Subject: compact electric press module

Hello,

We make assembly equipment and sell it from a catalogue to machine builders and small production shops. They ask for an electric servo press module for bushes, bearings and rivets, one that records force against travel. We expect to sell 400 a year. Works cost should stay under €4,500, with at most €15,000 for tooling.

It needs 200 mm of stroke at up to 300 mm/s and 2 kN of pressing force, and must survive an occasional 10 kN. Force must be measured pushing and pulling, to 2% of 2 kN. Position should repeat to 0.01 mm. Count on 30 million pressings, each over the last 30 mm. Tools weigh up to 10 kg and screw into M16 x 1.5 behind a 20 H7 centring bore. They may not turn by more than half a degree. Most modules hang with the tool down, some lie level, and a power cut must not let the tool drop.

Our machine plates are fixed: M8 threads in two rows 82.5 mm apart, 117 mm across, a 6 mm dowel midway between the rear pair, and a 12 mm keyway, 6 mm deep, running in from each side along the front row to 18 mm from the centreline. The ram's axis lies 54 mm above the plate. Modules stand at 160 mm pitch, may be 650 mm long with the ram in, and may rise 190 mm from the plate, plugs included. One fitter and a helper hang them, so 20 kg is the limit.

The cabinet has a 400 V servo drive with M23 cables, and a force monitor with a five-pole M12 cable and 24 V. The shop floor is dusty and sometimes splashed: IP54.

We mill, turn, grind, weld and cut sheet ourselves. Foundries, moulders, extruders, forges, spring makers, printers, platers and hardeners are all within reach, as are the usual bearing and motor suppliers.

Regards,
Product management

**Design reasoning**

**What the numbers ask for**

Two kilonewtons is a small force. The hard part is putting 200 mm of stroke, a motor and a force sensor into 650 mm. With a 5 mm lead and 90% efficiency, 2 kN needs 2000 x 0.005 / (2π x 0.9) = 1.8 N m, and 10 kN needs 8.8 N m. 300 mm/s means 3,600 rpm. A 10 mm lead would halve the speed but take 3.5 N m for ordinary work. A 2.5 mm lead would need 7,200 rpm. I take 5 mm.

**Where the motor goes**

A motor in line behind the screw is the simplest layout. Its active length, stack and winding heads, is 120 + 2 x 14 = 148 mm. If the ram retracts into the motor instead, the module is 591 mm long. With the motor behind, the same parts need 739 mm, which is too long.

A belt drive would put an 80 mm motor beside the ram. Stacked outward, that is 54 + 50 + 80 = 184 mm before any connector, against 190. Placed sideways, motor and half the body take 130 mm, and the neighbour's half body brings that to 180 mm at a 160 mm pitch. So the motor is hollow, and screw, nut and ram nest in it.

The hole then sizes the motor. The ram is 40 mm, with a 43 mm collar as its forward stop. The rotor tube has a 44 mm bore and is 52 mm outside. Magnets and a glass-fibre sleeve bring it to 58 mm, inside a 59 mm stator bore. The stator is 92 mm outside, and 4 mm of housing makes a 100 mm square. Such a motor gives 4 N m lasting and 12 N m peak, more than twice the working torque. With about 1.1e-3 kg m2 turning, a ramp of 2,000 mm/s2 takes 2.8 N m.

**Measuring force without a moving cable**

A sensor in the nose would read the tool force most directly, but its cable would flex 200 mm on every one of 30 million cycles. I put a quartz ring round the thrust bearings, where nothing electrical moves. Two angular-contact bearings, 25 x 52 x 15, sit back to back in a steel carrier. The carrier's rim presses the ring against a 7.5 mm wall in the intermediate section.

To measure pull as well, a nut and disc spring preload the ring with 13 kN. At 10 kN of push the ring sees about 23 kN of its 60 kN. The spring is soft, 26 kN/mm, so only about 1% of the force bypasses the ring. The aluminium wall warms with the motor, and each kelvin changes the preload by about 26,000 x 7.5 x 12e-6 = 2 N. Hardened seat rings keep ring and spring off the aluminium. The charge amplifier sits in a small box on the motor, on spacers and foam to keep it cooler.

The price is that guide friction enters the reading. A 10 kg tool lying level at full stroke, with its centre 50 mm ahead of the tool face, hangs 363 mm ahead of the front bush, and the bush centres are 57 mm apart. The bushes carry about 620 and 720 N from it. At a friction of 0.1 that is about 135 N. The amplifier is reset just before contact. Over the last 30 mm the friction of tool and ram then changes by about 13 N.

**Guiding and stopping the ram**

A ball spline would guide and stop rotation in one, but costs far more than two PTFE-lined bushes and a key, so the cost aim decides. The ram is 42CrMo4, hardened, ground and chromed. A ground key runs in its groove with 0.03 mm of play. With 0.05 mm in the bushes, the tool turns by 0.08 / 18.9 rad, about 0.25 degrees.

A ball screw runs back under load. Tool and ram, about 12.8 kg, put only 0.1 N m on it, but that must be held, so there is a spring-applied 6 N m brake on the rotor. The brake also has to catch a power cut near the end of stroke. The drive always slows on its ramp before a limit. Allowing 30 ms for the brake to close, the ram passes the limit by about 1.7 mm, and 6 mm are free before the buffers. The rubber buffers are for set-up speed only: at 3,600 rpm the rotor holds 78 J, far too much for them.

**The way of the force back to the plate**

The press reaction pulls the intermediate section away from the motor body, the body from the end flange, and the flange from the guide housing. At 10 kN each of the four M5 screws at the first two joints takes 2.5 kN, or 176 MPa on 14.2 mm2. The last joint has four M8 screws on the 115 mm circle of a standard motor flange, with a 95 mm pilot. Their 13 mm heads lie in the recessed corners of the section, where a long key reaches them from the rear.

The guide housing carries two keys, 12 mm wide, that take the thrust in the plate: 10,000 / (2 x 44 x 4.5) = 25 MPa. The keys bear about 56 mm from the axis, so 10 kN also tries to lift the front foot. Tipping about the rear edge, each front M8 takes 10,000 x 56 / 95 / 2 = 2.9 kN.

**Making 400 a year**

Body and rear section share one outline, so one extrusion die in 6063-T6 serves both; they are sawn, bored and drilled. A die-cast body would need a tool beyond the budget and would still be bored. The guide housing needs its bores, barrel and feet cut in any case, so I mill and turn it from 6061-T6 billet. Intermediate section, end flange and lid are milled too. In steel, the roughly 5 kg of housings would weigh about 15 kg and break the 20 kg limit. Rotor tube, hub, carrier and ram are turned in 42CrMo4 and ground where bearings and bushes run. The magnet cage is laser-sintered in PA12, which needs no mould. Buffers and gasket are cut from sheet.

Stator, magnets, ball screw, bearings, bushes, force ring, brake, encoder and connectors are bought.

**Wires, assembly and service**

Both M23 receptacles sit on the side away from the plate. Their leads run back through lengthwise ways of 8 x 14 mm to latching plugs behind the brake, and earth to a screw of its own. Taking off lid and rear section exposes plugs, brake and encoder.

The stator is shrunk into the warmed body and pinned. Rotor, screw, ram, thrust bearings and force ring are built as one unit, and the preload is set while reading the ring. The unit goes in from the rear on a guided slide, with foil strips in the stator bore, because the magnets pull hard. Front bearing, end flange and guide housing follow, then brake, encoder, covers, amplifier and nose. The guide key comes out from outside, and one nipple greases bushes, key and, at full stroke, the nut.

**Check against the brief**

- Stroke 200 mm, 300 mm/s, 2 kN: met, at 1.8 of 4 N m and 3,600 rpm; the ball nut's supplier must confirm that speed.
- 10 kN now and then: the joints worked out above bear it, with each M5 of class 8.8 tightened to about 6 kN, or 420 of 580 MPa, so that its 2.5 kN opens no joint, and with 25 of 240 MPa at the keys; a proof load is to be tested. The motor's peak could push 13.5 kN, so the drive's torque must be capped.
- Force pushing and pulling: met by the 13 kN preload. The 2%, or 40 N: to be tested in pushing, with a level 10 kg tool as the worst case. In pulling, that tool misses it, since friction reverses by 2 x 135 = 270 N, unless the monitor resets the amplifier again on the way back, before the pull; its program must do so. Side load from a crooked part also enters the reading.
- Repeating to 0.01 mm: to be tested. An encoder step is 5 / 32,768 mm, so resolution is no limit. But 3 K in 270 mm of hub and screw makes 0.01 mm, so a correction for temperature has to be worked out.
- 30 million pressings: the screw's rated life is (15.2 / 2)^3 million turns at six turns each, or 73 million. Bearings, bushes, key and wiper: to be tested.
- Tool turning: met when new, 0.25 of 0.5 degrees; wear at the key adds to it, and the life test must show less than 0.08 mm.
- Tool face: met, M16 x 1.5 behind 20 H7.
- Tool held in a power cut: met, 6 N m against 0.1. With the brake down to two thirds of its torque, the overrun grows to about 3 mm, still inside the 6 mm.
- Plate pattern and 54 mm axis height: met, with holes at 82.5 x 117 mm, a 6 mm dowel and keys 12 mm wide, 5 mm deep.
- Size: met, at 591 of 650 mm long over the lid's screws, 140 of 160 mm wide over the feet and 166 of 190 mm from the plate over the power plug, provided the force cable has an angled M12 plug, which I have to ask.
- Mass: met. I budgeted 15.5 kg; the pieces add up to about 16.7 kg, of 20 allowed.
- 400 V, M23 and M12 connections: met in voltage and plug types. Still to be agreed with the buyer are the drive's encoder protocol and how the monitor gets the travel to record force against.
- IP54: to be tested. O-rings, a wiper with a tongue for the groove, and a filtered breather are there for it.
- Cost and tooling: not costed; both must be, against €4,500 and €15,000, before release. The shared extrusion, plain bushes, sheet-cut rubber and absence of casting tools serve them.

design.py (build123d, millimetres) builds the pieces and their assembly, and ends with product, the parts list, where each made piece names the folder of its shop programs. Its other words: bodies: what moves as one, the first standing still; joins: how the copies of a body hold; joints: a tree, each at 0 in the pose drawn; stops: copies that meet at the end of a range; couples: gears, screws, belts and cables; cables: drawn only; order: each copy with the way it comes from, and how far; show: about six seconds of the product at work; stands: false if it is held, hung or bolted down; mounted: what a wall, door or bench holds; carries: the load of its use; yearly: how many are made in a year; spec: the ratings, loads, sizes and flows of such a product; drives: what moves each axis; tools: tool points with their payload; unit: two parts of one bought reducer or screw. Part 1 of 3:

FILE: design.py
"""NC joining module: a servo press whose ball screw and ram nest inside a hollow-shaft motor.

Pieces on the centreline are built along their own z, which points to the nose; their own x points to the connector side.
"""
import math

from build123d import *


# ---------------------------------------------------------------- Working figures
STROKE = 200
PRESS_FORCE, OVERLOAD = 2000, 10000  # N: the rating for production, and what the structure bears now and then
SPEED, RAMP = 300, 2000  # mm/s and mm/s2: the drive's limits; it holds the ram on this ramp before each software limit, so slows from 22.5 mm out
# With 1.1e-3 kg m2 the brake alone slows the ram by 4,300 mm/s2 after 30 ms: losing torque anywhere on the ramp ends 1.7 mm past the limit at most, 2.9 at two thirds of the brake's torque.
OVERTRAVEL = 6  # from each software limit to its buffer
LEAD = 5
EDGE = 0.5  # usual chamfer and lead-in
SPIGOT_PLAY = 0.05
PILOT_PLAY = 0.1  # lets the guide centre itself on the screw before the corner screws are tightened
SEAT_PLAY = 0.03
STUB_PLAY = 0.02  # brake hub and encoder on their ground seats
BUSH_PRESS = 0.05
MAZE_PRESS = 0.08
SHRINK = 0.12  # steel stator in aluminium: 0.06 is left when both are 60 K warmer
BEARING_FIT, MOUTH_FIT = 0.01, 0.02  # k5 and m5
FINE = 1.5  # pitch of the fine threads
RELIEF = 3  # width of a thread relief
PITCH = {2.5: 0.45, 3: 0.5, 4: 0.7, 5: 0.8, 6: 1, 8: 1.25}
CLEAR = {2.5: 2.7, 3: 3.4, 4: 4.5, 5: 5.5, 8: 9}
CAP_HEAD = {2.5: (4.5, 2), 3: (5.5, 2.5), 4: (7, 3), 5: (8.5, 4), 8: (13, 6)}  # ISO 4762: head, key
BUTTON_HEAD = {3: (5.7, 1.65, 2), 4: (7.6, 2.2, 2.5)}  # ISO 7380: head, height, key
LOW_HEAD = (7, 2.8, 2.5)  # DIN 7984 M4: head, height, key
SUNK_HEAD = 8.96  # ISO 10642 M4


def corners(x, y):
    return [(x, y), (-x, y), (-x, -y), (x, -y)]


def polar(radius, *angles):
    return [(radius * math.cos(math.radians(a)), radius * math.sin(math.radians(a))) for a in angles]


# ---------------------------------------------------------------- Motor housings
SQUARE = 100
FLAT = 66  # between the corner recesses
RECESS_R = 8.5
RIM_R = 1
LID_T = 3
REAR_L = 50
MID_L = 50
BODY_L = 266
FLANGE_T = 14
FLANGE_R = 1.5
SEAM = 0.6
BORE = 92  # stator seat and all spigots
EXTRUDED_BORE = 89
SPIGOT_L = 5
CORD = 1.5  # O-rings
SEAL_W, SEAL_DEEP, SEAL_EDGE = 1.9, 1.2, 0.3  # their seats: 20% squeeze
SEAL_D = BORE + 2 * SEAL_W
LID_RING_D, LID_RING_L = 86, 3
COVER_SCREWS, COVER_TAP, COVER_SINK_D, COVER_SINK = corners(45, 28), 9.5, 7.5, 28  # M4
LID_TAP = 8.5  # M4, in line with the tie screws
TIE_SCREWS = corners(27.5, 44.5)  # M5
TIE_TAP, TIE_SINK_D, MID_SINK, FLANGE_SINK = 13.5, 9, 27, 5.5
DOWEL_AT, DOWEL_D, DOWEL_L, DOWEL_DEEP = (-44, 26), 4, 12, 7
DOWEL_HOLE_D = 4.2  # the dowels are tight in the body and only clock its neighbours, which their spigots centre
STATOR_PIN_L, STATOR_PIN_DEEP = 8, 8.5  # through the underside into the stator's back
FACE_RING_D, FACE_CORD, FACE_GROOVE_W, FACE_GROOVE_DEEP = 72, 2, 2.5, 1.1  # O-ring in the pilot's face: 20% squeeze
MOTOR_PCD, PILOT_D, PILOT_L = 115, 95, 3.5  # nominal sizes of IEC 60072 flange FF115
CORNER_SCREWS = polar(MOTOR_PCD / 2, 45, 135, 225, 315)  # M8
CORNER_TAP = 17.5

# ---------------------------------------------------------------- Guide housing
HOUSING_L = 105
BARREL_D = 99
REAR_FOOT_T, FRONT_FOOT_T = 25, 20
FOOT_L, FOOT_FACE, FOOT_BACK = 140, 54, 1  # face and back are measured from the centreline
PAD_W, PAD_H, PAD_L = 12, 5, 50  # the two keys on the front foot, round at their inner ends
MOUNT_SPAN = 117  # holes for M8
MOUNT_Z = (REAR_FOOT_T / 2, HOUSING_L - FRONT_FOOT_T / 2)
PIN_D, PIN_DEEP = 6, 12  # H7, for a dowel ISO 8734
PILOT_DEEP = 4
FRONT_BUFFER_T, BUFFER_ROOM_D, FRONT_BUFFER_D, FRONT_BUFFER_BORE = 8, 68, 65, 53.4  # half the room is left for the rubber to bulge into
STOP_D, STOP_BORE, STOP_T = 67.85, 40.6, 4  # steel washer that spreads the collar's force on the buffer
SKIRT_D, SKIRT_BORE, SKIRT_L = 50, 44, 8  # keeps the washer in its place, with an air chamber behind it
SKIRT_HOLES, SKIRT_HOLE_D = range(0, 360, 60), 4.5  # the ram's 250 cm3 a stroke pass here to the breather, ahead of the rotor's bearing
BREATHER_Z, BREATHER_THREAD, BREATHER_PITCH, BREATHER_TAP = 11.5, 10, 1, 9  # M10 x 1
BUSH_D, BUSH_L, BUSH_RIM_D, BUSH_RIM_T = 44, 26, 53, 2  # two PTFE-lined flanged bushes ISO 3547
BUSH_HOLE_D, BUSH_SEAT_EDGE = 4, 2  # their lubrication hole, and the chamfer that clears the flange's bend
NIPPLE_SEAT, NIPPLE_SEAT_D, NIPPLE_TAP, GREASE_D = 48.5, 12, 7.5, 3
KEY_Z, KEY_SEAT, KEY_POCKET_D, KEY_PLUG_D = 63, 37, 40, 20
KEY_RIM_D, KEY_RIM_T, KEY_SPAN, KEY_TAP = 39, 5, 31, 8.5
KEY_PLAY, KEY_PLUG_L, KEY_TONGUE_H = 0.03, 16.5, 2.3  # ground tongue in a ground groove, clear of its unground corners: with the ram's play the tool turns 0.25 degrees
CAP_D, CAP_L, CAP_LIP_D, CAP_SUNK = 72, 9, 41, 2
CAP_SCREWS = polar(31.5, 45, 135, 225, 315)  # M3
M3_TAP, M3_SINK_D, M3_SINK = 7.5, 6, 3.2
WIPER_D, WIPER_T = 48, 4

# ---------------------------------------------------------------- Ram and nose
RAM_D, RAM_PLAY, RAM_BORE, RAM_L = 40, 0.08, 28, 331  # as ground; the chrome takes 0.03 of the play
COLLAR_D, COLLAR_L = 43, 12
GROOVE_W, GROOVE_FLOOR, GROOVE_FROM, GROOVE_R = 8, 17.4, 49, 0.5  # its end stays clear of the key with the front buffer squeezed solid
RAM_THREAD, RAM_THREAD_L = 30, 35  # M30 x 1.5
NUT_D, NUT_BODY_L, NUT_PILOT_D, NUT_PILOT_L, NUT_THREAD_L = 36, 38, 32, 6, 11
LOCK_SCREW_Z = 3.5
LOCK_D, LOCK_RIM_T, LOCK_L, LOCK_AF, LOCK_CORNER_D, LOCK_TURN = 50, 4, 14, 41, 46, -10
NOSE_D, NOSE_L, NOSE_BEVEL, NOSE_AF, NOSE_FLAT_L, NOSE_TURN = 46, 49.5, 3, 36, 19, -8
STUD_L, STUD_IN, STUD_HOLE_D, STUD_HOLE_L = 50, 32, 18, 50
HOLDER_L, HOLDER_EDGE = 12.5, 1
HOLDER_PILOT_D, HOLDER_PILOT_L, HOLDER_STUB_L = 32, 4, 38
TOOL_BORE, TOOL_BORE_L, TOOL_THREAD, TOOL_THREAD_L, TOOL_CLEAR_D = 20, 6, 16, 24, 17  # tool face 20 H7 and M16 x 1.5
SPANNER_HOLE_D, SPANNER_HOLE_L = 5, 5  # for a hook spanner DIN 1810 B

# ---------------------------------------------------------------- Motor and screw
STATOR_BORE, STACK_L, STACK_Z, SLOTS = 59, 120, 40, 12
SLOT_FROM, SLOT_TO, TOOTH_W, SLOT_MOUTH = 31, 40, 7, 2
HEAD_D, HEAD_BORE, HEAD_L = 84, 61, 14  # winding heads
THERMISTOR_AT = polar(36, 170)[0]
POLES, MAGNET_ARC, MAGNET_D, SLEEVE_D, GLUE = 10, 30, 57.2, 58, 0.06
CAGE_D, CAGE_BORE, CAGE_END, CAGE_LEAD_IN = 56.8, 52.3, 5, 1  # keeps the magnets on their pitch, and leads sleeve and stator over them
CAGE_PLAY, CAGE_PLAY_ARC, SLEEVE_LAP = 0.25, 0.5, 2
TUBE_D, TUBE_BORE, TUBE_END_D, TUBE_WAIST_D, TUBE_MOUTH_D = 52, 44, 54, 49, 49.5
HUB_SPIGOT_D, HUB_SPIGOT_L, HUB_RIM_T, HUB_BOSS_D, HUB_BOSS_L = 45, 12, 4, 24, 2
HUB_SCREWS, HUB_SCREW_SUNK, HUB_TAP = range(0, 360, 60), 0.4, 7  # M4
HUB_SHOULDER_D, HUB_NECK_D, HUB_NECK_L = 32, 22.5, 4
REAR_BUFFER_D, REAR_BUFFER_BORE, REAR_BUFFER_T = 38, 23.6, 8
SLIP_WASHER = (22, 38, 1.5)  # PTFE-lined, ISO 6525: the buffer turns against the nut on it, so that the ram backs off freely
SCREW_D, SCREW_L, TAPER_D, TAPER_L, TAPER = 20, 290, 16, 35, 0.1
TIP_NECK_L, TIP_D, TIP_L, SUPPORT_L, SUPPORT_PLAY = 6, 15, 13, 10, 0.4
CLIP_GROOVE_D, CLIP_T = 14.3, 1  # DIN 471 15 x 1

# ---------------------------------------------------------------- Bearings and force ring
THRUST = (25, 52, 15)  # 7205 B
MOUTH = (50, 65, 7)  # 61810
MOUTH_Z, WAVE_H = -3, 2.8  # in the end flange
MAZE_D, MAZE_RIM_D, MAZE_RIM_T, MAZE_L, MAZE_LAP, MAZE_GAP = 56, 60, 2, 10.8, 4.2, 0.5
KM_D, KM_T, KM_LOCK_Z, KM_LOCK_D, KM_LOCK_L = 38, 9, 4, 5, 6  # KMK 5 and its radial locking screw
SENSOR_D, SENSOR_BORE, SENSOR_T = 74, 62.2, 12
OUTLET_W, OUTLET_R, OUTLET_Z = 7, 40.5, 8.5  # the ring's socket
SEAT_T = 2.5  # hardened and ground rings keep the quartz ring and the spring off the aluminium
# The spring preloads the ring with 13 kN at 26 kN/mm: 1% of the press force goes past the ring, and a kelvin in the aluminium wall reads as 2 N.
SPRING_D, SPRING_T, SPRING_H, SPRING_LAND = 73, 3, 3.5, 0.6  # as fitted; it is 4 high when free
WALL_Z, WALL_T, NUT_ROOM_D, SENSOR_ROOM_D = 20, 7.5, 75, 82
CARRIER_D, CARRIER_THREAD, CARRIER_THREAD_L, CARRIER_RIM_T = 62, 60, 7, 9  # M60 x 1.5
CARRIER_LIP_D, CARRIER_LIP_T = 46, 8
CARRIER_SLOT_W, CARRIER_SLOT_L = 6, 6
RING_THREAD, RING_PITCH, RING_L, RING_NOSE_L, RING_BORE = 55, 1, 7, 2, 40  # M55 x 1
RING_HOLES, RING_HOLE_D, RING_HOLE_L = polar(23.5, 0, 90, 180, 270), 3, 3.5
PRELOAD_D, PRELOAD_L, CASTLE_W, CASTLE_H = 72, 9, 6, 3

# ---------------------------------------------------------------- Brake and encoder
PLATE_T, PLATE_BORE = 6, 34  # brake flange
PLATE_SCREWS, PLATE_TAP = polar(41.5, 60, 120, 240, 300), 9.5  # M4
EARTH_AT, EARTH_BARREL, TERMINAL_T = (41.5, 0), 7, 0.8
SPRING_WASHER_OD, SPRING_WASHER_S, SPRING_WASHER_B = 7.6, 0.9, 1.5  # DIN 127 B M4
BRAKE_D, BRAKE_L, BRAKE_DISC_T, BRAKE_ARMATURE_T, BRAKE_GAP = 75, 25, 4, 4, 0.2
BRAKE_BORE, BRAKE_HUB_L, BRAKE_SEAT_L, BRAKE_HUB_IN = 20, 21.5, 22, 2  # the hub reaches into the flange, so that the disc can slide either way
SPLINE_D, SPLINE_ROOT_D, SPLINE_TEETH, SPLINE_W, SPLINE_PLAY = 31, 28, 18, 2.6, 0.06  # between hub and disc
BRAKE_SCREWS = polar(31, 60, 180, 300)  # M4
FEATHER_W, FEATHER_L, FEATHER_DEEP = 6, 14, 3.5  # DIN 6885 A
ENCODER_D, ENCODER_T, ENCODER_BORE, ENCODER_STUB_L = 50, 12, 15, 17
POSTS, POST_L = polar(31, 90, 270), 18
ARM_SCREWS, ARM_D, ARM_BORE, ARM_EAR_W, ARM_T = polar(19, 0, 180), 46, 29, 9, 0.5

# ---------------------------------------------------------------- Connectors and amplifier
PORT_SPAN, WELL_D, WELL_FLOOR = 32, 16, 38
PORT_RING_D = 17  # O-rings round the wells
WAY_R, WAY_W, WAY_L = 40.5, 8, 14  # lengthwise cable ways, wide enough for the plugs
SIGNAL_WAY, POWER_WAY, STATOR_WAY = WAYS = 23, -23, 180  # their angles
LINER_T, LINER_RIM, LINER_SLIT = 0.5, 0.8, 0.4  # snap bushes line them in the brake flange, and still pass the plugs
# Inner plugs, all behind the brake, where the rear section lifts off: (width, thickness, depth in the socket, length outside)
MOTOR_PLUG, BRAKE_PLUG, ENCODER_PLUG, THERMISTOR_PLUG = (9.8, 4.4, 8, 6), (6.8, 4.4, 6, 4), (11.2, 4.2, 4, 3), (3.8, 4.2, 4, 3)
PLUG_PLAY, PLUG_KEY, PLUG_BARB, MOTOR_PITCH = 0.1, 1, 0.4, 3
COUPLER_AT, COUPLER_R, COUPLER_L, COUPLER_W, COUPLER_T = 252, 38.5, 22, 12, 7  # joins the stator's plug to the receptacle's
LUG_R, LUG_W, LUG_T = 31, 7, 2  # M3 in the brake's back
BRAKE_PLUG_R, ENCODER_PLUG_AT, THERMISTOR_PLUG_AT = 31.5, 125, 165
BASE_FROM, BASE_TO, BASE_W, BASE_T, BASE_R = -19.3, 13.2, 60, 5, 3
BASE_SCREWS, BASE_TAP = [(7, 0), (-16, 22), (-16, -22)], 6  # M3, blind in the sealed wall
M23_HOLE_D = 3.2
M23_FLANGE, M23_FLANGE_T, M23_HOLES, M23_D, M23_ARM, M23_TAIL = 25.7, 3.5, corners(9.9, 9.9), 23, 25, 6  # M23 x 1 angled receptacle
SIGNAL = dict(high=31.5, d=26, long=66, cable=10, stub=19)
POWER = dict(high=42.5, d=28, long=78, cable=11, stub=13)
SWIVEL = 6
BOX_X, BOX_W, BOX_L, BOX_H, BOX_R = -28, 24, 60, 15, 1.5
BOX_SCREWS = [(0, 26), (0, -26)]  # M3
SPACER_D, SPACER_T = 6, 2  # on nylon spacers and foam the box takes about half of the motor's temperature rise
ROOM_W, ROOM_L, ROOM_R, LEDGE_Z, DOME_L, DOME_Z = 19, 44, 3, 8, 29, 12
GASKET_T, WINDOW_W, WINDOW_L = 3, 17, 40  # the spacers let the foam be squeezed by a third
BOARD_W, BOARD_L, BOARD_T, BOARD_R = 18, 43, 1.6, 3
BOARD_SCREWS, BOARD_TAP = [(0, 18), (0, -18)], 4.2  # M2.5
M12_Y, M12_HOLE, M12_PIN_HOLE = -6, 12.2, 1.25
M12_PINS = [*polar(2.5, 45, 135, 225, 315), (0, 0)]  # male M12 A, IEC 61076-2-101, seen on its mating face, the key between 1 and 2
M12_PADS = [(-x, y + M12_Y) for x, y in M12_PINS]  # mirrored, since the socket stands on the board's back
COAX_THREAD, COAX_PITCH, COAX_THREAD_L = 4.83, 0.794, 5  # 10-32 UNF coaxial connectors
COAX_D, COAX_HIGH, COAX_TAIL, COAX_AF = 3, 11, 9, 8  # the charge cable, its angled plugs and the sockets' hexagons
COAX_Y, COAX_HOLE, COAX_PIN_HOLE, COAX_PINS = 9.5, 5, 1, [(0, 0), (2.54, 0), (-2.54, 0)]  # the amplifier's input
SOCKET_NUT_T = 2.5
CHARGE_SOCKET_L = BOX_H - DOME_Z + SOCKET_NUT_T + 1 + COAX_THREAD_L
RELAY_AT, RELAY_PITCH, RELAY_PIN_HOLE, RELAY_BODY = (6, 12.5), 3.81, 0.7, (3.8, 15.2, 6.8)  # the amplifier's reset, by its first pin
RELAY_PINS = [(RELAY_AT[0], RELAY_AT[1] - k * RELAY_PITCH) for k in range(4)]
FEED_HOLE_D, FEED_GAP, FEED_HEX_L = 7, 0.3, 3  # the feed-through floats in the wall, so that it carries no force
FEED_HEX = SQUARE / 2 - OUTLET_R + FEED_GAP
FEED_L = FEED_HEX + FEED_HEX_L + 1 + COAX_THREAD_L
CLIP_X, CLIP_Y, CLIP_SPAN, CLIP_BAND, CLIP_TAP = (-225, -115), -17, 9.5, 1.2, 7  # the charge cable runs outside, screened from the winding and cool; M4

# ---------------------------------------------------------------- Stations along the centreline, ram retracted
AXIS_H = FOOT_L / 2
X_FLANGE = -FLANGE_T
X_BODY = X_FLANGE - BODY_L
X_MID = X_BODY - MID_L
X_REAR = X_MID - REAR_L
X_LID = X_REAR - LID_T
X_STACK = X_BODY + STACK_Z
X_PORTS = X_MID + WALL_Z
X_SENSOR = X_PORTS + WALL_T + SEAT_T
X_OUTLET = X_SENSOR + OUTLET_Z
X_SPRING = X_PORTS - SEAT_T - SPRING_H
X_CARRIER = X_SPRING - CARRIER_THREAD_L - 1
X_THRUST = X_CARRIER + CARRIER_LIP_T
X_PLATE = X_MID - PLATE_T / 2
X_HUB = X_PLATE + BRAKE_HUB_IN - BRAKE_SEAT_L - ENCODER_STUB_L
X_ARM = X_PLATE - BRAKE_L - POST_L
X_MOUTH = X_FLANGE + MOUTH_Z
X_MAZE = X_MOUTH + MOUTH[2] + WAVE_H
X_STOP = PILOT_DEEP + SKIRT_L
X_BUSH = X_STOP + STOP_T + FRONT_BUFFER_T
X_CAP = HOUSING_L - CAP_SUNK
NIPPLE_Z = X_BUSH - BUSH_RIM_T + BUSH_L / 2
X_RAM = X_STOP - OVERTRAVEL - STROKE - COLLAR_L
PORT_Z = NIPPLE_Z - STROKE - X_RAM  # the ram's grease port meets the nipple at the end of the stroke
X_NUT = X_RAM - NUT_BODY_L
X_HUB_FACE = X_NUT - OVERTRAVEL - SLIP_WASHER[2] - REAR_BUFFER_T
X_TUBE = X_HUB_FACE - HUB_SPIGOT_L
X_SCREW = X_HUB_FACE + HUB_BOSS_L + 1
X_SUPPORT = X_SCREW + SCREW_L + TIP_NECK_L
X_LOCK = X_RAM + RAM_L
X_NOSE = X_LOCK - STUD_IN
X_HOLDER = X_NOSE + STUD_L + NOSE_L
X_TOOL = X_HOLDER + HOLDER_L

# ---------------------------------------------------------------- Turned contours, rear to front: (diameter, from, to, chamfer if not EDGE)
REAR_INSIDE = [(SEAL_D, 0, SEAL_DEEP, 0), (BORE, SEAL_DEEP, REAR_L - SEAL_DEEP, SEAL_EDGE), (SEAL_D, REAR_L - SEAL_DEEP, REAR_L, 0)]
MID_SPIGOT = [(BORE - SPIGOT_PLAY, MID_L, MID_L + SPIGOT_L)]
MID_INSIDE = [(BORE, 0, PLATE_T / 2, SEAL_EDGE), (NUT_ROOM_D, PLATE_T / 2, WALL_Z), (CARRIER_D, WALL_Z, WALL_Z + WALL_T), (SENSOR_ROOM_D, WALL_Z + WALL_T, MID_L + SPIGOT_L)]
BODY_INSIDE = [(SEAL_D, 0, SEAL_DEEP, 0), (BORE, SEAL_DEEP, STACK_Z + STACK_L, SEAL_EDGE), (EXTRUDED_BORE, STACK_Z + STACK_L, BODY_L - SPIGOT_L - 2, 0),
               (BORE, BODY_L - SPIGOT_L - 2, BODY_L - SEAL_DEEP, SEAL_EDGE), (SEAL_D, BODY_L - SEAL_DEEP, BODY_L, 0)]
FLANGE_SPIGOT = [(BORE - SPIGOT_PLAY, -SPIGOT_L, 0)]
FLANGE_PILOT = [(PILOT_D - PILOT_PLAY, FLANGE_T, FLANGE_T + PILOT_L)]
FLANGE_INSIDE = [(MOUTH[1], -SPIGOT_L, X_MAZE - X_FLANGE), (MAZE_D, X_MAZE - X_FLANGE, X_MAZE - X_FLANGE + MAZE_L - MAZE_RIM_T),
                 (MAZE_RIM_D + 0.4, X_MAZE - X_FLANGE + MAZE_L - MAZE_RIM_T, FLANGE_T + PILOT_L)]
HOUSING_INSIDE = [(PILOT_D, 0, PILOT_DEEP), (BUFFER_ROOM_D, PILOT_DEEP, X_BUSH), (BUSH_D, X_BUSH, X_CAP, BUSH_SEAT_EDGE), (CAP_D, X_CAP, HOUSING_L, SEAL_EDGE)]
MAZE_OUTSIDE = [(MAZE_D + MAZE_PRESS, 0, MAZE_L - MAZE_RIM_T), (MAZE_RIM_D, MAZE_L - MAZE_RIM_T, MAZE_L)]
MAZE_INSIDE = [(TUBE_MOUTH_D + 2 * MAZE_GAP, 0, MAZE_LAP + MAZE_GAP, 0.3), (TUBE_BORE, MAZE_LAP + MAZE_GAP, MAZE_L)]
MAZE_GROOVE = (TUBE_MOUTH_D + 3.5, 1.5, 3)
STOP_OUTSIDE = [(SKIRT_D, -SKIRT_L, 0), (STOP_D, 0, STOP_T, 0.3)]
STOP_INSIDE = [(SKIRT_BORE, -SKIRT_L, 0), (STOP_BORE, 0, STOP_T, 0.2)]
CAP_OUTSIDE = [(CAP_D - PILOT_PLAY, 0, CAP_L)]
CAP_INSIDE = [(BUSH_RIM_D + 1, 0, BUSH_RIM_T + 0.1), (WIPER_D, BUSH_RIM_T + 0.1, BUSH_RIM_T + WIPER_T), (CAP_LIP_D, BUSH_RIM_T + WIPER_T, CAP_L)]
KEY_OUTSIDE = [(KEY_PLUG_D - SPIGOT_PLAY, -KEY_PLUG_L - KEY_TONGUE_H, 0), (KEY_RIM_D, 0, KEY_RIM_T)]
RAM_OUTSIDE = [(COLLAR_D, 0, COLLAR_L, 0.3), (RAM_D - RAM_PLAY, COLLAR_L, RAM_L, 1)]
RAM_REAR_THREAD = (NUT_PILOT_L + 1, NUT_PILOT_L + NUT_THREAD_L + 1)
RAM_INSIDE = [(NUT_PILOT_D, 0, RAM_REAR_THREAD[0]), (RAM_THREAD, *RAM_REAR_THREAD, 0), (RAM_BORE, RAM_REAR_THREAD[1], RAM_L - RAM_THREAD_L, 0), (RAM_THREAD, RAM_L - RAM_THREAD_L, RAM_L, 0.3)]
RAM_RELIEFS = [(RAM_THREAD + 0.4, RAM_REAR_THREAD[1], RAM_REAR_THREAD[1] + RELIEF), (RAM_THREAD + 0.4, RAM_L - RAM_THREAD_L - RELIEF, RAM_L - RAM_THREAD_L)]
LOCK_OUTSIDE = [(LOCK_D, 0, LOCK_RIM_T), (LOCK_CORNER_D, LOCK_RIM_T, LOCK_L, (LOCK_CORNER_D - LOCK_AF) / 2)]
LOCK_INSIDE = [(RAM_THREAD, 0, LOCK_L, 0.3)]
NOSE_END = STUD_L + NOSE_L
NOSE_OUTSIDE = [(RAM_THREAD, 0, STUD_L, 1.2), (NOSE_D, STUD_L, NOSE_END, (NOSE_BEVEL, HOLDER_EDGE))]
NOSE_THREAD = (NOSE_END - HOLDER_STUB_L - 1, NOSE_END - HOLDER_PILOT_L - 1)
NOSE_INSIDE = [(RAM_THREAD, NOSE_THREAD[0] - RELIEF, NOSE_THREAD[1], 0), (HOLDER_PILOT_D, NOSE_THREAD[1], NOSE_END)]
NOSE_RELIEFS = [(RAM_THREAD - 2.4, STUD_L - RELIEF, STUD_L), (RAM_THREAD + 0.4, NOSE_THREAD[0] - RELIEF, NOSE_THREAD[0])]
HOLDER_OUTSIDE = [(RAM_THREAD, -HOLDER_STUB_L, -HOLDER_PILOT_L, 1.2), (HOLDER_PILOT_D - SEAT_PLAY, -HOLDER_PILOT_L, 0), (NOSE_D, 0, HOLDER_L, HOLDER_EDGE)]
TOOL_THREAD_END = HOLDER_L - TOOL_BORE_L - TOOL_THREAD_L
HOLDER_INSIDE = [(TOOL_CLEAR_D, -HOLDER_STUB_L, TOOL_THREAD_END, 0), (TOOL_THREAD, TOOL_THREAD_END, HOLDER_L - TOOL_BORE_L, 0), (TOOL_BORE, HOLDER_L - TOOL_BORE_L, HOLDER_L)]
HOLDER_RELIEF = (RAM_THREAD - 2.4, -HOLDER_PILOT_L - RELIEF, -HOLDER_PILOT_L)
TUBE_L = X_MAZE + MAZE_LAP - X_TUBE
TUBE_MAGNETS, TUBE_JOURNAL = X_STACK - CAGE_END - X_TUBE, X_MOUTH - X_TUBE
CAGE_L = STACK_L + 2 * CAGE_END
TUBE_OUTSIDE = [(TUBE_END_D, 0, TUBE_MAGNETS, 0.3), (TUBE_D, TUBE_MAGNETS, TUBE_JOURNAL, 0.2), (MOUTH[0] + MOUTH_FIT, TUBE_JOURNAL, TUBE_JOURNAL + MOUTH[2], 0.2),
                (TUBE_MOUTH_D, TUBE_JOURNAL + MOUTH[2], TUBE_L)]
TUBE_WAIST = [(TUBE_D, TUBE_MAGNETS + CAGE_L + 2), (TUBE_WAIST_D, TUBE_MAGNETS + CAGE_L + 6), (TUBE_WAIST_D, TUBE_JOURNAL - 9), (TUBE_D, TUBE_JOURNAL - 5)]
TUBE_INSIDE = [(HUB_SPIGOT_D, 0, HUB_SPIGOT_L + 1), (TUBE_BORE, HUB_SPIGOT_L + 1, TUBE_L, (0, EDGE))]
HUB_BRAKE, HUB_SEAT, HUB_RIM, HUB_FACE = ENCODER_STUB_L + BRAKE_SEAT_L, X_THRUST - X_HUB, X_TUBE - X_HUB, X_HUB_FACE - X_HUB
HUB_L = HUB_FACE + HUB_BOSS_L
HUB_RELIEF = (THRUST[0] - 2.4, HUB_SEAT - 1, HUB_SEAT - 1 + RELIEF)
HUB_OUTSIDE = [(ENCODER_BORE - STUB_PLAY, 0, ENCODER_STUB_L), (BRAKE_BORE - STUB_PLAY, ENCODER_STUB_L, HUB_BRAKE), (HUB_NECK_D, HUB_BRAKE, HUB_BRAKE + HUB_NECK_L, 0.2),
               (THRUST[0], HUB_BRAKE + HUB_NECK_L, HUB_RELIEF[2], 1), (THRUST[0] + BEARING_FIT, HUB_RELIEF[2], HUB_SEAT + 2 * THRUST[2], 0),
               (HUB_SHOULDER_D, HUB_SEAT + 2 * THRUST[2], HUB_RIM - HUB_RIM_T), (TUBE_END_D, HUB_RIM - HUB_RIM_T, HUB_RIM),
               (HUB_SPIGOT_D - SEAT_PLAY, HUB_RIM, HUB_FACE), (HUB_BOSS_D, HUB_FACE, HUB_L)]
HUB_TAPER = [(TAPER_D - TAPER * (TAPER_L + 2), HUB_L - TAPER_L - 1), (TAPER_D - TAPER, HUB_L)]
FEATHER_Z = ENCODER_STUB_L + BRAKE_SEAT_L / 2
CARRIER_FACE = X_SENSOR + SENSOR_T - X_CARRIER
CARRIER_L = CARRIER_FACE + CARRIER_RIM_T
CARRIER_OUTSIDE = [(CARRIER_THREAD, 0, CARRIER_THREAD_L + RELIEF, 1.2), (CARRIER_D - SEAT_PLAY, CARRIER_THREAD_L + RELIEF, CARRIER_FACE), (SENSOR_D, CARRIER_FACE, CARRIER_L)]
CARRIER_INSIDE = [(CARRIER_LIP_D, 0, CARRIER_LIP_T), (THRUST[1], CARRIER_LIP_T, CARRIER_L - RING_L), (RING_THREAD, CARRIER_L - RING_L, CARRIER_L, 0.3)]
CARRIER_RELIEFS = [(CARRIER_THREAD - 2.4, CARRIER_THREAD_L, CARRIER_THREAD_L + RELIEF), (RING_THREAD + 0.4, CARRIER_L - RING_L, CARRIER_L - RING_L + RING_NOSE_L)]
RING_OUTSIDE = [(THRUST[1] - 0.5, 0, RING_NOSE_L, 0.2), (RING_THREAD, RING_NOSE_L, RING_L, 0.7)]
RING_INSIDE = [(CARRIER_LIP_D, 0, 1, 0.2), (RING_BORE, 1, RING_L)]
PRELOAD_OUTSIDE = [(PRELOAD_D, 0, PRELOAD_L)]
PRELOAD_INSIDE = [(CARRIER_THREAD, 0, PRELOAD_L, 0.3)]
SEAT_OUTSIDE = [(SENSOR_D, 0, SEAT_T, 0)]
SEAT_INSIDE = [(SENSOR_BORE, 0, SEAT_T, 0)]
PLATE_OUTSIDE = [(BORE - SPIGOT_PLAY, 0, PLATE_T)]
PLATE_INSIDE = [(PLATE_BORE, 0, PLATE_T)]
SUPPORT_OUTSIDE = [(RAM_BORE - SUPPORT_PLAY, 0, SUPPORT_L, 1)]
SUPPORT_INSIDE = [(TIP_D + 0.1, 0, SUPPORT_L, 0.3)]


# ---------------------------------------------------------------- Sketches and features that pieces share
def contour(steps, inside=False):
    """The (diameter, z) corners of a stepped shaft or bore, with a chamfer on each corner that stands out."""
    way, points = 1 if inside else -1, []
    for k, (d, start, end, *given) in enumerate(steps):
        rear, front = given[0] if given and isinstance(given[0], tuple) else (given or [EDGE]) * 2
        rear *= k == 0 or way * (steps[k - 1][0] - d) > 0
        front *= k == len(steps) - 1 or way * (steps[k + 1][0] - d) > 0
        points += [(d + 2 * way * rear, start), (d, start + rear)] if rear else [(d, start)]
        points += [(d, end - front), (d + 2 * way * front, end)] if front else [(d, end)]
    return points


def half(points, to_axis=True):
    """Half of a round shape's section, on the XZ plane, from its (diameter, z) corners."""
    points = [(0, points[0][1]), *points, (0, points[-1][1])] if to_axis else points
    return Plane.XZ * Face(Wire.make_polygon([(d / 2, z) for d, z in points]))


def shaft(steps):
    return half(contour(steps))


def bore(steps):
    return half(contour(steps, inside=True))


def band(d0, d1, start, end):
    """The section of a ring or groove between two diameters."""
    return half([(d0, start), (d1, start), (d1, end), (d0, end)], to_axis=False)


def drill_depth(d, depth):
    """How deep a blind hole is drilled for that depth of thread."""
    return depth + 2.5 * PITCH[d]


def drilled(d, depth):
    """A blind hole with the point of a carbide drill, going down from z = 0."""
    with BuildPart(mode=Mode.PRIVATE) as hole:
        revolve(half([(d, 0), (d, -depth), (0.01, -depth - d / 2 / math.tan(math.radians(70)))]), Axis.Z)
    return hole.part


def tapped(d, depth):
    """A blind tapped hole going down from z = 0: the thread at its major diameter, and the tap drill beyond it."""
    core, deep = d - PITCH[d], drill_depth(d, depth)
    with BuildPart(mode=Mode.PRIVATE) as hole:
        revolve(half([(d, 0), (d, -depth), (core, -depth), (core, -deep), (0.01, -deep - core / 2 / math.tan(math.radians(70)))]), Axis.Z)
    return hole.part


def front_face(z, spots):
    return [Location((x, y, z)) for x, y in spots]


def rear_face(z, spots):
    return [Location((x, y, z), (180, 0, 0)) for x, y in spots]


def side_face(x, spots):
    """Places (z, y) on a face that looks toward the connectors (x > 0) or the mounting wall (x < 0)."""
    return [Location((x, y, z), (0, math.copysign(90, x), 0)) for z, y in spots]


def radial(radius, z, angles):
    return [Rot(0, 0, a) * Location((radius, 0, z), (0, 90, 0)) for a in angles]


def section_corners():
    """The motor's outline as (x, y, corner radius), anticlockwise."""
    a, b = SQUARE / 2, FLAT / 2
    quarter = [(a, b, RIM_R), (b, b, RECESS_R), (b, a, RIM_R)]
    return [(c * x - s * y, s * x + c * y, r) for c, s in ((1, 0), (0, 1), (-1, 0), (0, -1)) for x, y, r in quarter]


def motor_section():
    with BuildSketch(mode=Mode.PRIVATE) as section:
        Rectangle(SQUARE, FLAT)
        Rectangle(FLAT, SQUARE)
        fillet(section.vertices().sort_by_distance((0, 0, 0))[:4], RECESS_R)
        fillet([v for v in section.vertices() if max(abs(v.X), abs(v.Y)) > SQUARE / 2 - 0.01], RIM_R)
    return section.sketch


def cable_ways():
    with BuildSketch(mode=Mode.PRIVATE) as ways:
        with Locations(*[Rot(0, 0, angle) * Pos(WAY_R, 0) for angle in WAYS]):
            SlotOverall(WAY_L, WAY_W, rotation=90)
    return ways.sketch


def plug_body(size, play=0.0):
    """A keyed plug with its latch's barb, going down into its socket from z = 0; with play, the room that the socket leaves it."""
    wide, thick, deep, out = size
    barb_at = 1 - deep
    with BuildPart(mode=Mode.PRIVATE) as body:
        with BuildSketch(Plane.XY.offset(-deep)):
            Rectangle(wide + 2 * play, thick + 2 * play)
            chamfer(vertices().group_by(Axis.Y)[0], PLUG_KEY)
        extrude(amount=deep + out)
        with BuildSketch(Plane.YZ):
            Polygon((0, barb_at - play), (thick / 2 + play, barb_at - play), (thick / 2 + PLUG_BARB + play, barb_at + 1), (thick / 2 + PLUG_BARB + play, barb_at + 1.5 + play),
                    (0, barb_at + 1.5 + play), align=None)
        extrude(amount=1 + play, both=True)
    return body.part


def end_edges(part):
    ends = part.faces().sort_by(Axis.Z)
    return ends[0].outer_wire().edges() + ends[-1].outer_wire().edges()


# ---------------------------------------------------------------- Housings
def make_lid():
    with BuildPart() as lid:
        extrude(motor_section(), amount=LID_T)
        chamfer(end_edges(lid), SEAM)
        revolve(shaft([(BORE - SPIGOT_PLAY, LID_T, LID_T + LID_RING_L, (0, EDGE))]), Axis.Z)
        with Locations((0, 0, LID_T + LID_RING_L)):
            Hole(LID_RING_D / 2, LID_RING_L)
        with Locations(*TIE_SCREWS):
            Hole(CLEAR[4] / 2)
    return lid.part


def make_rear_section():
    with BuildPart() as section:
        extrude(motor_section(), amount=REAR_L)
        revolve(bore(REAR_INSIDE), Axis.Z, mode=Mode.SUBTRACT)
        with Locations(*rear_face(0, COVER_SCREWS)):
            CounterBoreHole(CLEAR[4] / 2, COVER_SINK_D / 2, COVER_SINK)
        with Locations(*rear_face(0, TIE_SCREWS)):
            add(tapped(4, LID_TAP), mode=Mode.SUBTRACT)
    return section.part


PORTS = [(0, PORT_SPAN / 2), (0, -PORT_SPAN / 2)]
WELLS = [(WALL_Z, y) for _, y in PORTS]
BASE_HOLES = [(WALL_Z + x, y) for x, y in BASE_SCREWS]
FEED_HOLE = (X_OUTLET - X_MID, 0)


def make_intermediate_section():
    with BuildPart() as section:
        extrude(motor_section(), amount=MID_L)
        chamfer(end_edges(section), SEAM)
        revolve(shaft([(*MID_SPIGOT[0], (0, EDGE))]), Axis.Z)
        revolve(bore(MID_INSIDE), Axis.Z, mode=Mode.SUBTRACT)
        extrude(cable_ways(), amount=MID_L + SPIGOT_L, mode=Mode.SUBTRACT)
        with Locations(*TIE_SCREWS):
            Hole(CLEAR[5] / 2)
            Hole(TIE_SINK_D / 2, MID_SINK)
        with Locations(*rear_face(0, COVER_SCREWS)):
            add(tapped(4, COVER_TAP), mode=Mode.SUBTRACT)
        with Locations(*rear_face(PLATE_T / 2, PLATE_SCREWS)):
            add(tapped(4, PLATE_TAP), mode=Mode.SUBTRACT)
        with Locations(*front_face(MID_L, [DOWEL_AT])):
            add(drilled(DOWEL_HOLE_D, DOWEL_DEEP), mode=Mode.SUBTRACT)
        with Locations(*side_face(SQUARE / 2, WELLS)):
            Hole(WELL_D / 2, SQUARE / 2 - WELL_FLOOR)
        with Locations(*side_face(SQUARE / 2, [FEED_HOLE])):
            Hole(FEED_HOLE_D / 2, SQUARE / 4)
        with Locations(*side_face(SQUARE / 2, BASE_HOLES)):
            add(tapped(3, BASE_TAP), mode=Mode.SUBTRACT)
    return section.part


BOX_HOLES = [(BOX_X - X_BODY, y) for _, y in BOX_SCREWS]
CLIP_HOLES = [(x - X_BODY, CLIP_Y - CLIP_SPAN) for x in CLIP_X]


def make_motor_body():
    with BuildPart() as body:
        extrude(motor_section(), amount=BODY_L)
        revolve(bore(BODY_INSIDE), Axis.Z, mode=Mode.SUBTRACT)
        with Locations(*rear_face(0, TIE_SCREWS), *front_face(BODY_L, TIE_SCREWS)):
            add(tapped(5, TIE_TAP), mode=Mode.SUBTRACT)
        with Locations(*rear_face(0, [DOWEL_AT]), *front_face(BODY_L, [DOWEL_AT])):
            add(drilled(DOWEL_D, DOWEL_DEEP), mode=Mode.SUBTRACT)
        with Locations(*side_face(SQUARE / 2, BOX_HOLES)):
            add(tapped(3, M3_TAP), mode=Mode.SUBTRACT)
        with Locations(*side_face(SQUARE / 2, CLIP_HOLES)):
            add(tapped(4, CLIP_TAP), mode=Mode.SUBTRACT)
        with Locations(*radial(SQUARE / 2, STACK_Z + STACK_L / 2, [-90])):  # reamed with the stator in place
            Hole(DOWEL_D / 2, STATOR_PIN_DEEP)
    return body.part


def make_end_flange():
    with BuildPart() as flange:
        with BuildSketch():
            RectangleRounded(SQUARE, SQUARE, FLANGE_R)
        extrude(amount=FLANGE_T)
        chamfer(end_edges(flange), SEAM)
        revolve(shaft([(*FLANGE_SPIGOT[0], (EDGE, 0))]), Axis.Z)
        revolve(shaft([(*FLANGE_PILOT[0], (0, EDGE))]), Axis.Z)
        revolve(bore(FLANGE_INSIDE), Axis.Z, mode=Mode.SUBTRACT)
        revolve(band(FACE_RING_D, FACE_RING_D + 2 * FACE_GROOVE_W, FLANGE_T + PILOT_L - FACE_GROOVE_DEEP, FLANGE_T + PILOT_L), Axis.Z, mode=Mode.SUBTRACT)
        with Locations(*CORNER_SCREWS):
            Hole(CLEAR[8] / 2)
        with Locations(*front_face(FLANGE_T, TIE_SCREWS)):
            Hole(CLEAR[5] / 2)
            Hole(TIE_SINK_D / 2, FLANGE_SINK)
        with Locations(*rear_face(0, [DOWEL_AT])):
            add(drilled(DOWEL_HOLE_D, DOWEL_DEEP), mode=Mode.SUBTRACT)
    return flange.part


MOUNT_HOLES = [(z, side * MOUNT_SPAN / 2) for z in MOUNT_Z for side in (1, -1)]
KEY_HOLES = [(KEY_Z + side * KEY_SPAN / 2, 0) for side in (1, -1)]


def make_guide_housing():
    with BuildPart() as keys:
        with BuildSketch(Plane.YZ.offset(-FOOT_FACE)):
            for side in (1, -1):
                SlotCenterPoint((side * FOOT_L / 2, MOUNT_Z[1]), (side * (FOOT_L / 2 - PAD_L + PAD_W / 2), MOUNT_Z[1]), PAD_W)
        extrude(amount=-PAD_H)
        chamfer(keys.edges().group_by(Axis.X)[0], EDGE)
        Box(2 * SQUARE, FOOT_L, 2 * HOUSING_L, mode=Mode.INTERSECT)
    with BuildPart() as housing:
        with BuildSketch() as rear_foot:
            Rectangle(SQUARE, SQUARE)
            with Locations((-FOOT_FACE, 0)):
                Rectangle(FOOT_FACE - FOOT_BACK, FOOT_L, align=(Align.MIN, Align.CENTER))
        extrude(amount=REAR_FOOT_T)
        Cylinder(BARREL_D / 2, HOUSING_L, align=(Align.CENTER, Align.CENTER, Align.MIN))
        with Locations((-FOOT_FACE, 0, MOUNT_Z[1])):
            Box(FOOT_FACE - FOOT_BACK, FOOT_L, FRONT_FOOT_T, align=(Align.MIN, Align.CENTER, Align.CENTER))
        add(keys.part)
        revolve(bore(HOUSING_INSIDE), Axis.Z, mode=Mode.SUBTRACT)
        with Locations(*side_face(-FOOT_FACE, MOUNT_HOLES)):
            Hole(CLEAR[8] / 2)
        with Locations(*side_face(-FOOT_FACE, [(MOUNT_Z[0], 0)])):
            add(drilled(PIN_D, PIN_DEEP), mode=Mode.SUBTRACT)
        with Locations(*rear_face(0, CORNER_SCREWS)):
            add(tapped(8, CORNER_TAP), mode=Mode.SUBTRACT)
        with Locations(*front_face(X_CAP, CAP_SCREWS)):
            add(tapped(3, M3_TAP), mode=Mode.SUBTRACT)
        with Locations(*side_face(SQUARE / 2, [(KEY_Z, 0)])):
            Hole(KEY_POCKET_D / 2, SQUARE / 2 - KEY_SEAT)
        with Locations(*side_face(KEY_SEAT, [(KEY_Z, 0)])):
            Hole(KEY_PLUG_D / 2 + SEAL_W, SEAL_DEEP)
        with Locations(*side_face(KEY_SEAT - SEAL_DEEP, [(KEY_Z, 0)])):
            CounterSinkHole(KEY_PLUG_D / 2, KEY_PLUG_D / 2 + SEAL_EDGE, KEY_SEAT, counter_sink_angle=90)
        with Locations(*side_face(KEY_SEAT, KEY_HOLES)):
            add(tapped(4, KEY_TAP), mode=Mode.SUBTRACT)
        with Locations(*side_face(SQUARE / 2, [(NIPPLE_Z, 0)])):
            Hole(NIPPLE_SEAT_D / 2, SQUARE / 2 - NIPPLE_SEAT)
            Hole(GREASE_D / 2, SQUARE / 2)
        with Locations(*side_face(NIPPLE_SEAT, [(NIPPLE_Z, 0)])):
            add(tapped(6, NIPPLE_TAP), mode=Mode.SUBTRACT)
        with Locations(*side_face(SQUARE / 2, [(BREATHER_Z, 0)])):
            Hole(BREATHER_THREAD / 2, BREATHER_TAP)
            Hole((BREATHER_THREAD - BREATHER_PITCH) / 2, SQUARE / 2)
    return housing.part


# ---------------------------------------------------------------- Ram, guide and nose
def make_guide_key():
    with BuildPart() as key:
        revolve(shaft(KEY_OUTSIDE), Axis.Z)
        with BuildSketch(Plane.YZ):  # the tongue
            with Locations(*[(side * ((GROOVE_W - KEY_PLAY) / 2 + KEY_PLUG_D / 2), -KEY_PLUG_L) for side in (1, -1)]):
                RectangleRounded(KEY_PLUG_D, KEY_PLUG_D, GROOVE_R, align=(Align.CENTER, Align.MAX))
        extrude(amount=KEY_PLUG_D, both=True, mode=Mode.SUBTRACT)
        with Locations(*polar(KEY_SPAN / 2, 0, 180)):
            Hole(CLEAR[4] / 2)
    return key.part


def make_wiper_cap():
    with BuildPart() as cap:
        revolve(shaft(CAP_OUTSIDE), Axis.Z)
        revolve(bore(CAP_INSIDE), Axis.Z, mode=Mode.SUBTRACT)
        with Locations(*front_face(CAP_L, CAP_SCREWS)):
            CounterBoreHole(CLEAR[3] / 2, M3_SINK_D / 2, M3_SINK)
    return cap.part


def make_ram():
    with BuildPart() as groove:  # for the key, open at the front
        with BuildSketch(Plane.YZ.offset(GROOVE_FLOOR)):
            SlotCenterPoint((0, RAM_L), (0, GROOVE_FROM), GROOVE_W)
        extrude(amount=RAM_D / 2)
        fillet(groove.faces().sort_by(Axis.X)[0].edges(), GROOVE_R)
    with BuildPart() as ram:
        revolve(shaft(RAM_OUTSIDE), Axis.Z)
        revolve(bore(RAM_INSIDE), Axis.Z, mode=Mode.SUBTRACT)
        for relief in RAM_RELIEFS:
            revolve(band(RAM_BORE - 1, *relief), Axis.Z, mode=Mode.SUBTRACT)
        add(groove.part, mode=Mode.SUBTRACT)
        with Locations(*side_face(RAM_D / 2, [(PORT_Z, 0)])):
            Hole(GREASE_D / 2, RAM_D / 2)
        with Locations(*side_face(COLLAR_D / 2, [(LOCK_SCREW_Z, 0)])):
            Hole(4 / 2, COLLAR_D / 2)
    return ram.part


def make_lock_nut():
    with BuildPart() as nut:
        revolve(shaft(LOCK_OUTSIDE), Axis.Z)
        revolve(bore(LOCK_INSIDE), Axis.Z, mode=Mode.SUBTRACT)
        with BuildSketch(Plane.XY.offset(LOCK_RIM_T)):
            Circle(LOCK_D)
            RegularPolygon(LOCK_AF / 2, 6, major_radius=False, mode=Mode.SUBTRACT)
        extrude(amount=LOCK_L, mode=Mode.SUBTRACT)
    return nut.part


def make_nose():
    with BuildPart() as nose:
        revolve(shaft(NOSE_OUTSIDE), Axis.Z)
        revolve(bore(NOSE_INSIDE), Axis.Z, mode=Mode.SUBTRACT)
        revolve(band(RAM_THREAD + 1, *NOSE_RELIEFS[0]), Axis.Z, mode=Mode.SUBTRACT)
        revolve(band(RAM_BORE, *NOSE_RELIEFS[1]), Axis.Z, mode=Mode.SUBTRACT)
        with Locations(*rear_face(0, [(0, 0)])):
            add(drilled(STUD_HOLE_D, STUD_HOLE_L), mode=Mode.SUBTRACT)
        with BuildSketch(Plane.XY.offset(STUD_L)):  # spanner flats
            Circle(NOSE_D)
            Rectangle(NOSE_AF, 2 * NOSE_D, mode=Mode.SUBTRACT)
        extrude(amount=NOSE_FLAT_L, mode=Mode.SUBTRACT)
    return nose.part


def make_tool_holder():
    with BuildPart() as holder:
        revolve(shaft(HOLDER_OUTSIDE), Axis.Z)
        revolve(bore(HOLDER_INSIDE), Axis.Z, mode=Mode.SUBTRACT)
        revolve(band(RAM_THREAD + 1, *HOLDER_RELIEF), Axis.Z, mode=Mode.SUBTRACT)
        with Locations(*side_face(NOSE_D / 2, [(HOLDER_L / 2, 0)])):
            add(drilled(SPANNER_HOLE_D, SPANNER_HOLE_L), mode=Mode.SUBTRACT)
    return holder.part


def make_stop_washer():
    with BuildPart() as washer:
        revolve(shaft(STOP_OUTSIDE), Axis.Z)
        revolve(bore(STOP_INSIDE), Axis.Z, mode=Mode.SUBTRACT)
        with Locations(*radial(SKIRT_D / 2, -SKIRT_L / 2, SKIRT_HOLES)):
            Hole(SKIRT_HOLE_D / 2, SKIRT_D / 4)
    return washer.part


def make_front_buffer():
    with BuildPart() as buffer:
        revolve(band(FRONT_BUFFER_BORE, FRONT_BUFFER_D, 0, FRONT_BUFFER_T), Axis.Z)
    return buffer.part

def make_rear_buffer():
    with BuildPart() as buffer:
        revolve(band(REAR_BUFFER_BORE, REAR_BUFFER_D, 0, REAR_BUFFER_T), Axis.Z)
    return buffer.part


def make_tip_support():
    with BuildPart() as support:
        revolve(shaft(SUPPORT_OUTSIDE), Axis.Z)
        revolve(bore(SUPPORT_INSIDE), Axis.Z, mode=Mode.SUBTRACT)
    return support.part


# ---------------------------------------------------------------- Rotor and its bearings
def make_rotor_tube():
    with BuildPart() as tube:
        revolve(shaft(TUBE_OUTSIDE), Axis.Z)
        revolve(bore(TUBE_INSIDE), Axis.Z, mode=Mode.SUBTRACT)
        revolve(half(TUBE_WAIST, to_axis=False), Axis.Z, mode=Mode.SUBTRACT)
        with Locations(*radial(TUBE_END_D / 2, HUB_SPIGOT_L / 2, HUB_SCREWS)):
            CounterSinkHole(CLEAR[4] / 2, SUNK_HEAD / 2 + HUB_SCREW_SUNK, TUBE_END_D / 4, counter_sink_angle=90)
    return tube.part


def make_magnet_cage():
    window = band(TUBE_BORE, SLEEVE_D, -CAGE_PLAY, STACK_L + CAGE_PLAY)
    with BuildPart() as cage:
        revolve(shaft([(CAGE_D, -CAGE_END, STACK_L + CAGE_END, (0, CAGE_LEAD_IN))]), Axis.Z)
        revolve(bore([(CAGE_BORE, -CAGE_END, STACK_L + CAGE_END, (EDGE, 0))]), Axis.Z, mode=Mode.SUBTRACT)
        for k in range(POLES):
            revolve(Rot(0, 0, 360 / POLES * k - CAGE_PLAY_ARC) * window, Axis.Z, MAGNET_ARC + 2 * CAGE_PLAY_ARC, mode=Mode.SUBTRACT)
    return cage.part


def make_rotor_hub():
    with BuildPart() as hub:
        revolve(shaft(HUB_OUTSIDE), Axis.Z)
        revolve(band(THRUST[0] + 1, *HUB_RELIEF), Axis.Z, mode=Mode.SUBTRACT)
        Hole(CLEAR[8] / 2)
        revolve(half(HUB_TAPER), Axis.Z, mode=Mode.SUBTRACT)
        with BuildSketch(Plane.YZ.offset(BRAKE_BORE / 2 - FEATHER_DEEP)):
            with Locations((0, FEATHER_Z)):
                SlotOverall(FEATHER_L, FEATHER_W, rotation=90)
        extrude(amount=FEATHER_W, mode=Mode.SUBTRACT)
        with Locations(*radial(HUB_SPIGOT_D / 2, HUB_RIM + HUB_SPIGOT_L / 2, HUB_SCREWS)):
            add(tapped(4, HUB_TAP), mode=Mode.SUBTRACT)
    return hub.part


def make_bearing_carrier():
    with BuildPart() as carrier:
        revolve(shaft(CARRIER_OUTSIDE), Axis.Z)
        revolve(bore(CARRIER_INSIDE), Axis.Z, mode=Mode.SUBTRACT)
        revolve(band(CARRIER_THREAD + 1, *CARRIER_RELIEFS[0]), Axis.Z, mode=Mode.SUBTRACT)
        revolve(band(THRUST[1], *CARRIER_RELIEFS[1]), Axis.Z, mode=Mode.SUBTRACT)
        # The key reaches the shaft nut's lock through these slots, and a tube spanner holds the carrier by them while the preload nut is tightened
        Box(2 * CARRIER_D, CARRIER_SLOT_W, 2 * CARRIER_SLOT_L, mode=Mode.SUBTRACT)
    return carrier.part


def make_seat_ring():
    with BuildPart() as ring:
        revolve(shaft(SEAT_OUTSIDE), Axis.Z)
        revolve(bore(SEAT_INSIDE), Axis.Z, mode=Mode.SUBTRACT)
    return ring.part


def make_ring_nut():
    with BuildPart() as nut:
        revolve(shaft(RING_OUTSIDE), Axis.Z)
        revolve(bore(RING_INSIDE), Axis.Z, mode=Mode.SUBTRACT)
        with Locations(*front_face(RING_L, RING_HOLES)):  # for a face pin spanner
            add(drilled(RING_HOLE_D, RING_HOLE_L), mode=Mode.SUBTRACT)
    return nut.part


def make_preload_nut():
    with BuildPart() as nut:
        revolve(shaft(PRELOAD_OUTSIDE), Axis.Z)
        revolve(bore(PRELOAD_INSIDE), Axis.Z, mode=Mode.SUBTRACT)
        with BuildSketch():  # for a castle socket
            Rectangle(2 * PRELOAD_D, CASTLE_W)
            Rectangle(CASTLE_W, 2 * PRELOAD_D)
        extrude(amount=CASTLE_H, mode=Mode.SUBTRACT)
    return nut.part


def make_labyrinth_ring():
    with BuildPart() as ring:
        revolve(shaft(MAZE_OUTSIDE), Axis.Z)
        revolve(bore(MAZE_INSIDE), Axis.Z, mode=Mode.SUBTRACT)
        revolve(band(TUBE_BORE, *MAZE_GROOVE), Axis.Z, mode=Mode.SUBTRACT)
    return ring.part


def make_brake_flange():
    with BuildPart() as plate:
        revolve(shaft(PLATE_OUTSIDE), Axis.Z)
        revolve(bore(PLATE_INSIDE), Axis.Z, mode=Mode.SUBTRACT)
        extrude(cable_ways(), amount=PLATE_T, mode=Mode.SUBTRACT)
        chamfer([edge for side in (0, -1) for wire in plate.faces().sort_by(Axis.Z)[side].inner_wires() if len(wire.edges()) > 1 for edge in wire.edges()], SEAL_EDGE)
        with Locations(*PLATE_SCREWS):
            Hole(CLEAR[4] / 2)
        with Locations(*BRAKE_SCREWS, EARTH_AT):
            Hole(4 / 2)
    return plate.part


def make_torque_arm():
    with BuildPart() as arm:
        with BuildSketch():
            Circle(ARM_D / 2)
            SlotCenterPoint((0, 0), POSTS[0], ARM_EAR_W)
            Circle(ARM_BORE / 2, mode=Mode.SUBTRACT)
            with Locations(*POSTS, *ARM_SCREWS):
                Circle(CLEAR[3] / 2, mode=Mode.SUBTRACT)
        extrude(amount=ARM_T)
    return arm.part


# ---------------------------------------------------------------- Connector base and amplifier; z points away from the motor's flat
PORT_SCREWS = [(x, y + y0) for _, y0 in PORTS for x, y in M23_HOLES]


def make_connector_base():
    with BuildPart() as base:
        with BuildSketch():
            with Locations(((BASE_FROM + BASE_TO) / 2, 0)):
                RectangleRounded(BASE_TO - BASE_FROM, BASE_W, BASE_R)
        extrude(amount=BASE_T)
        with Locations(*rear_face(0, PORTS)):
            CounterBoreHole(WELL_D / 2, PORT_RING_D / 2 + CORD, SEAL_DEEP)
        with Locations(*BASE_SCREWS):
            Hole(CLEAR[3] / 2)
        with Locations(*PORT_SCREWS):
            Hole(3 / 2)
    return base.part


def make_amplifier_box():
    with BuildPart() as box:
        with BuildSketch():
            RectangleRounded(BOX_W, BOX_L, BOX_R)
        extrude(amount=BOX_H)
        chamfer(box.faces().sort_by(Axis.Z)[-1].edges(), EDGE)
        for length, depth in ((ROOM_L, LEDGE_Z), (DOME_L, DOME_Z)):
            with BuildSketch():
                RectangleRounded(ROOM_W, length, ROOM_R)
            extrude(amount=depth, mode=Mode.SUBTRACT)
        with Locations((0, M12_Y)):
            Hole(M12_HOLE / 2)
        with Locations((0, COAX_Y)):
            Hole(COAX_HOLE / 2)
        with Locations(*front_face(BOX_H, BOX_SCREWS)):
            CounterBoreHole(CLEAR[3] / 2, M3_SINK_D / 2, M3_SINK)
        with Locations(*rear_face(LEDGE_Z, BOARD_SCREWS)):
            add(tapped(2.5, BOARD_TAP), mode=Mode.SUBTRACT)
    return box.part


def make_box_gasket():
    with BuildPart() as gasket:
        with BuildSketch():
            RectangleRounded(BOX_W, BOX_L, BOX_R)
            RectangleRounded(WINDOW_W, WINDOW_L, ROOM_R, mode=Mode.SUBTRACT)
            with Locations(*BOX_SCREWS):
                Circle(SPACER_D / 2, mode=Mode.SUBTRACT)
        extrude(amount=GASKET_T)
    return gasket.part


def make_amplifier_board():
    with BuildPart() as board:
        with BuildSketch():
            RectangleRounded(BOARD_W, BOARD_L, BOARD_R)
            with Locations(*BOARD_SCREWS):
                Circle(CLEAR[2.5] / 2, mode=Mode.SUBTRACT)
            with Locations(*M12_PADS):
                Circle(M12_PIN_HOLE / 2, mode=Mode.SUBTRACT)
            with Locations(*[(x, y + COAX_Y) for x, y in COAX_PINS]):
                Circle(COAX_PIN_HOLE / 2, mode=Mode.SUBTRACT)
            with Locations(*RELAY_PINS):
                Circle(RELAY_PIN_HOLE / 2, mode=Mode.SUBTRACT)
        extrude(amount=BOARD_T)
    return board.part


# ---------------------------------------------------------------- Bought: frameless motor
def stator_slots(liner=0.0):
    """The twelve slots between parallel teeth; a tooth stands on +x."""
    with BuildSketch(mode=Mode.PRIVATE) as slots:
        Circle(SLOT_TO - liner)
        Circle(SLOT_FROM + liner, mode=Mode.SUBTRACT)
        with PolarLocations((SLOT_FROM + SLOT_TO) / 2, SLOTS):
            Rectangle(2 * (SLOT_TO - SLOT_FROM), TOOTH_W + 2 * liner, mode=Mode.SUBTRACT)
    return slots.sketch


def make_stator_stack():
    with BuildPart() as stack:
        revolve(shaft([(BORE + SHRINK, 0, STACK_L)]), Axis.Z)
        revolve(bore([(STATOR_BORE, 0, STACK_L)]), Axis.Z, mode=Mode.SUBTRACT)
        extrude(stator_slots(), amount=STACK_L, mode=Mode.SUBTRACT)
        with BuildSketch():
            with PolarLocations(STATOR_BORE / 2, SLOTS, start_angle=180 / SLOTS):
                Rectangle(4, SLOT_MOUTH)
        extrude(amount=STACK_L, mode=Mode.SUBTRACT)
        with Locations(*radial(SQUARE / 2, STACK_L / 2, [-90])):
            Hole(DOWEL_D / 2, STATOR_PIN_DEEP)
    return stack.part


def make_stator_winding():
    with BuildPart() as winding:
        for start in (-HEAD_L, STACK_L):
            revolve(shaft([(HEAD_D, start, start + HEAD_L, 2)]), Axis.Z)
        revolve(bore([(HEAD_BORE, -HEAD_L, STACK_L + HEAD_L, 2)]), Axis.Z, mode=Mode.SUBTRACT)
        extrude(stator_slots(liner=0.3), amount=STACK_L)
        with Locations(*rear_face(-HEAD_L, [THERMISTOR_AT])):
            Hole(1.5, 8)
    return winding.part
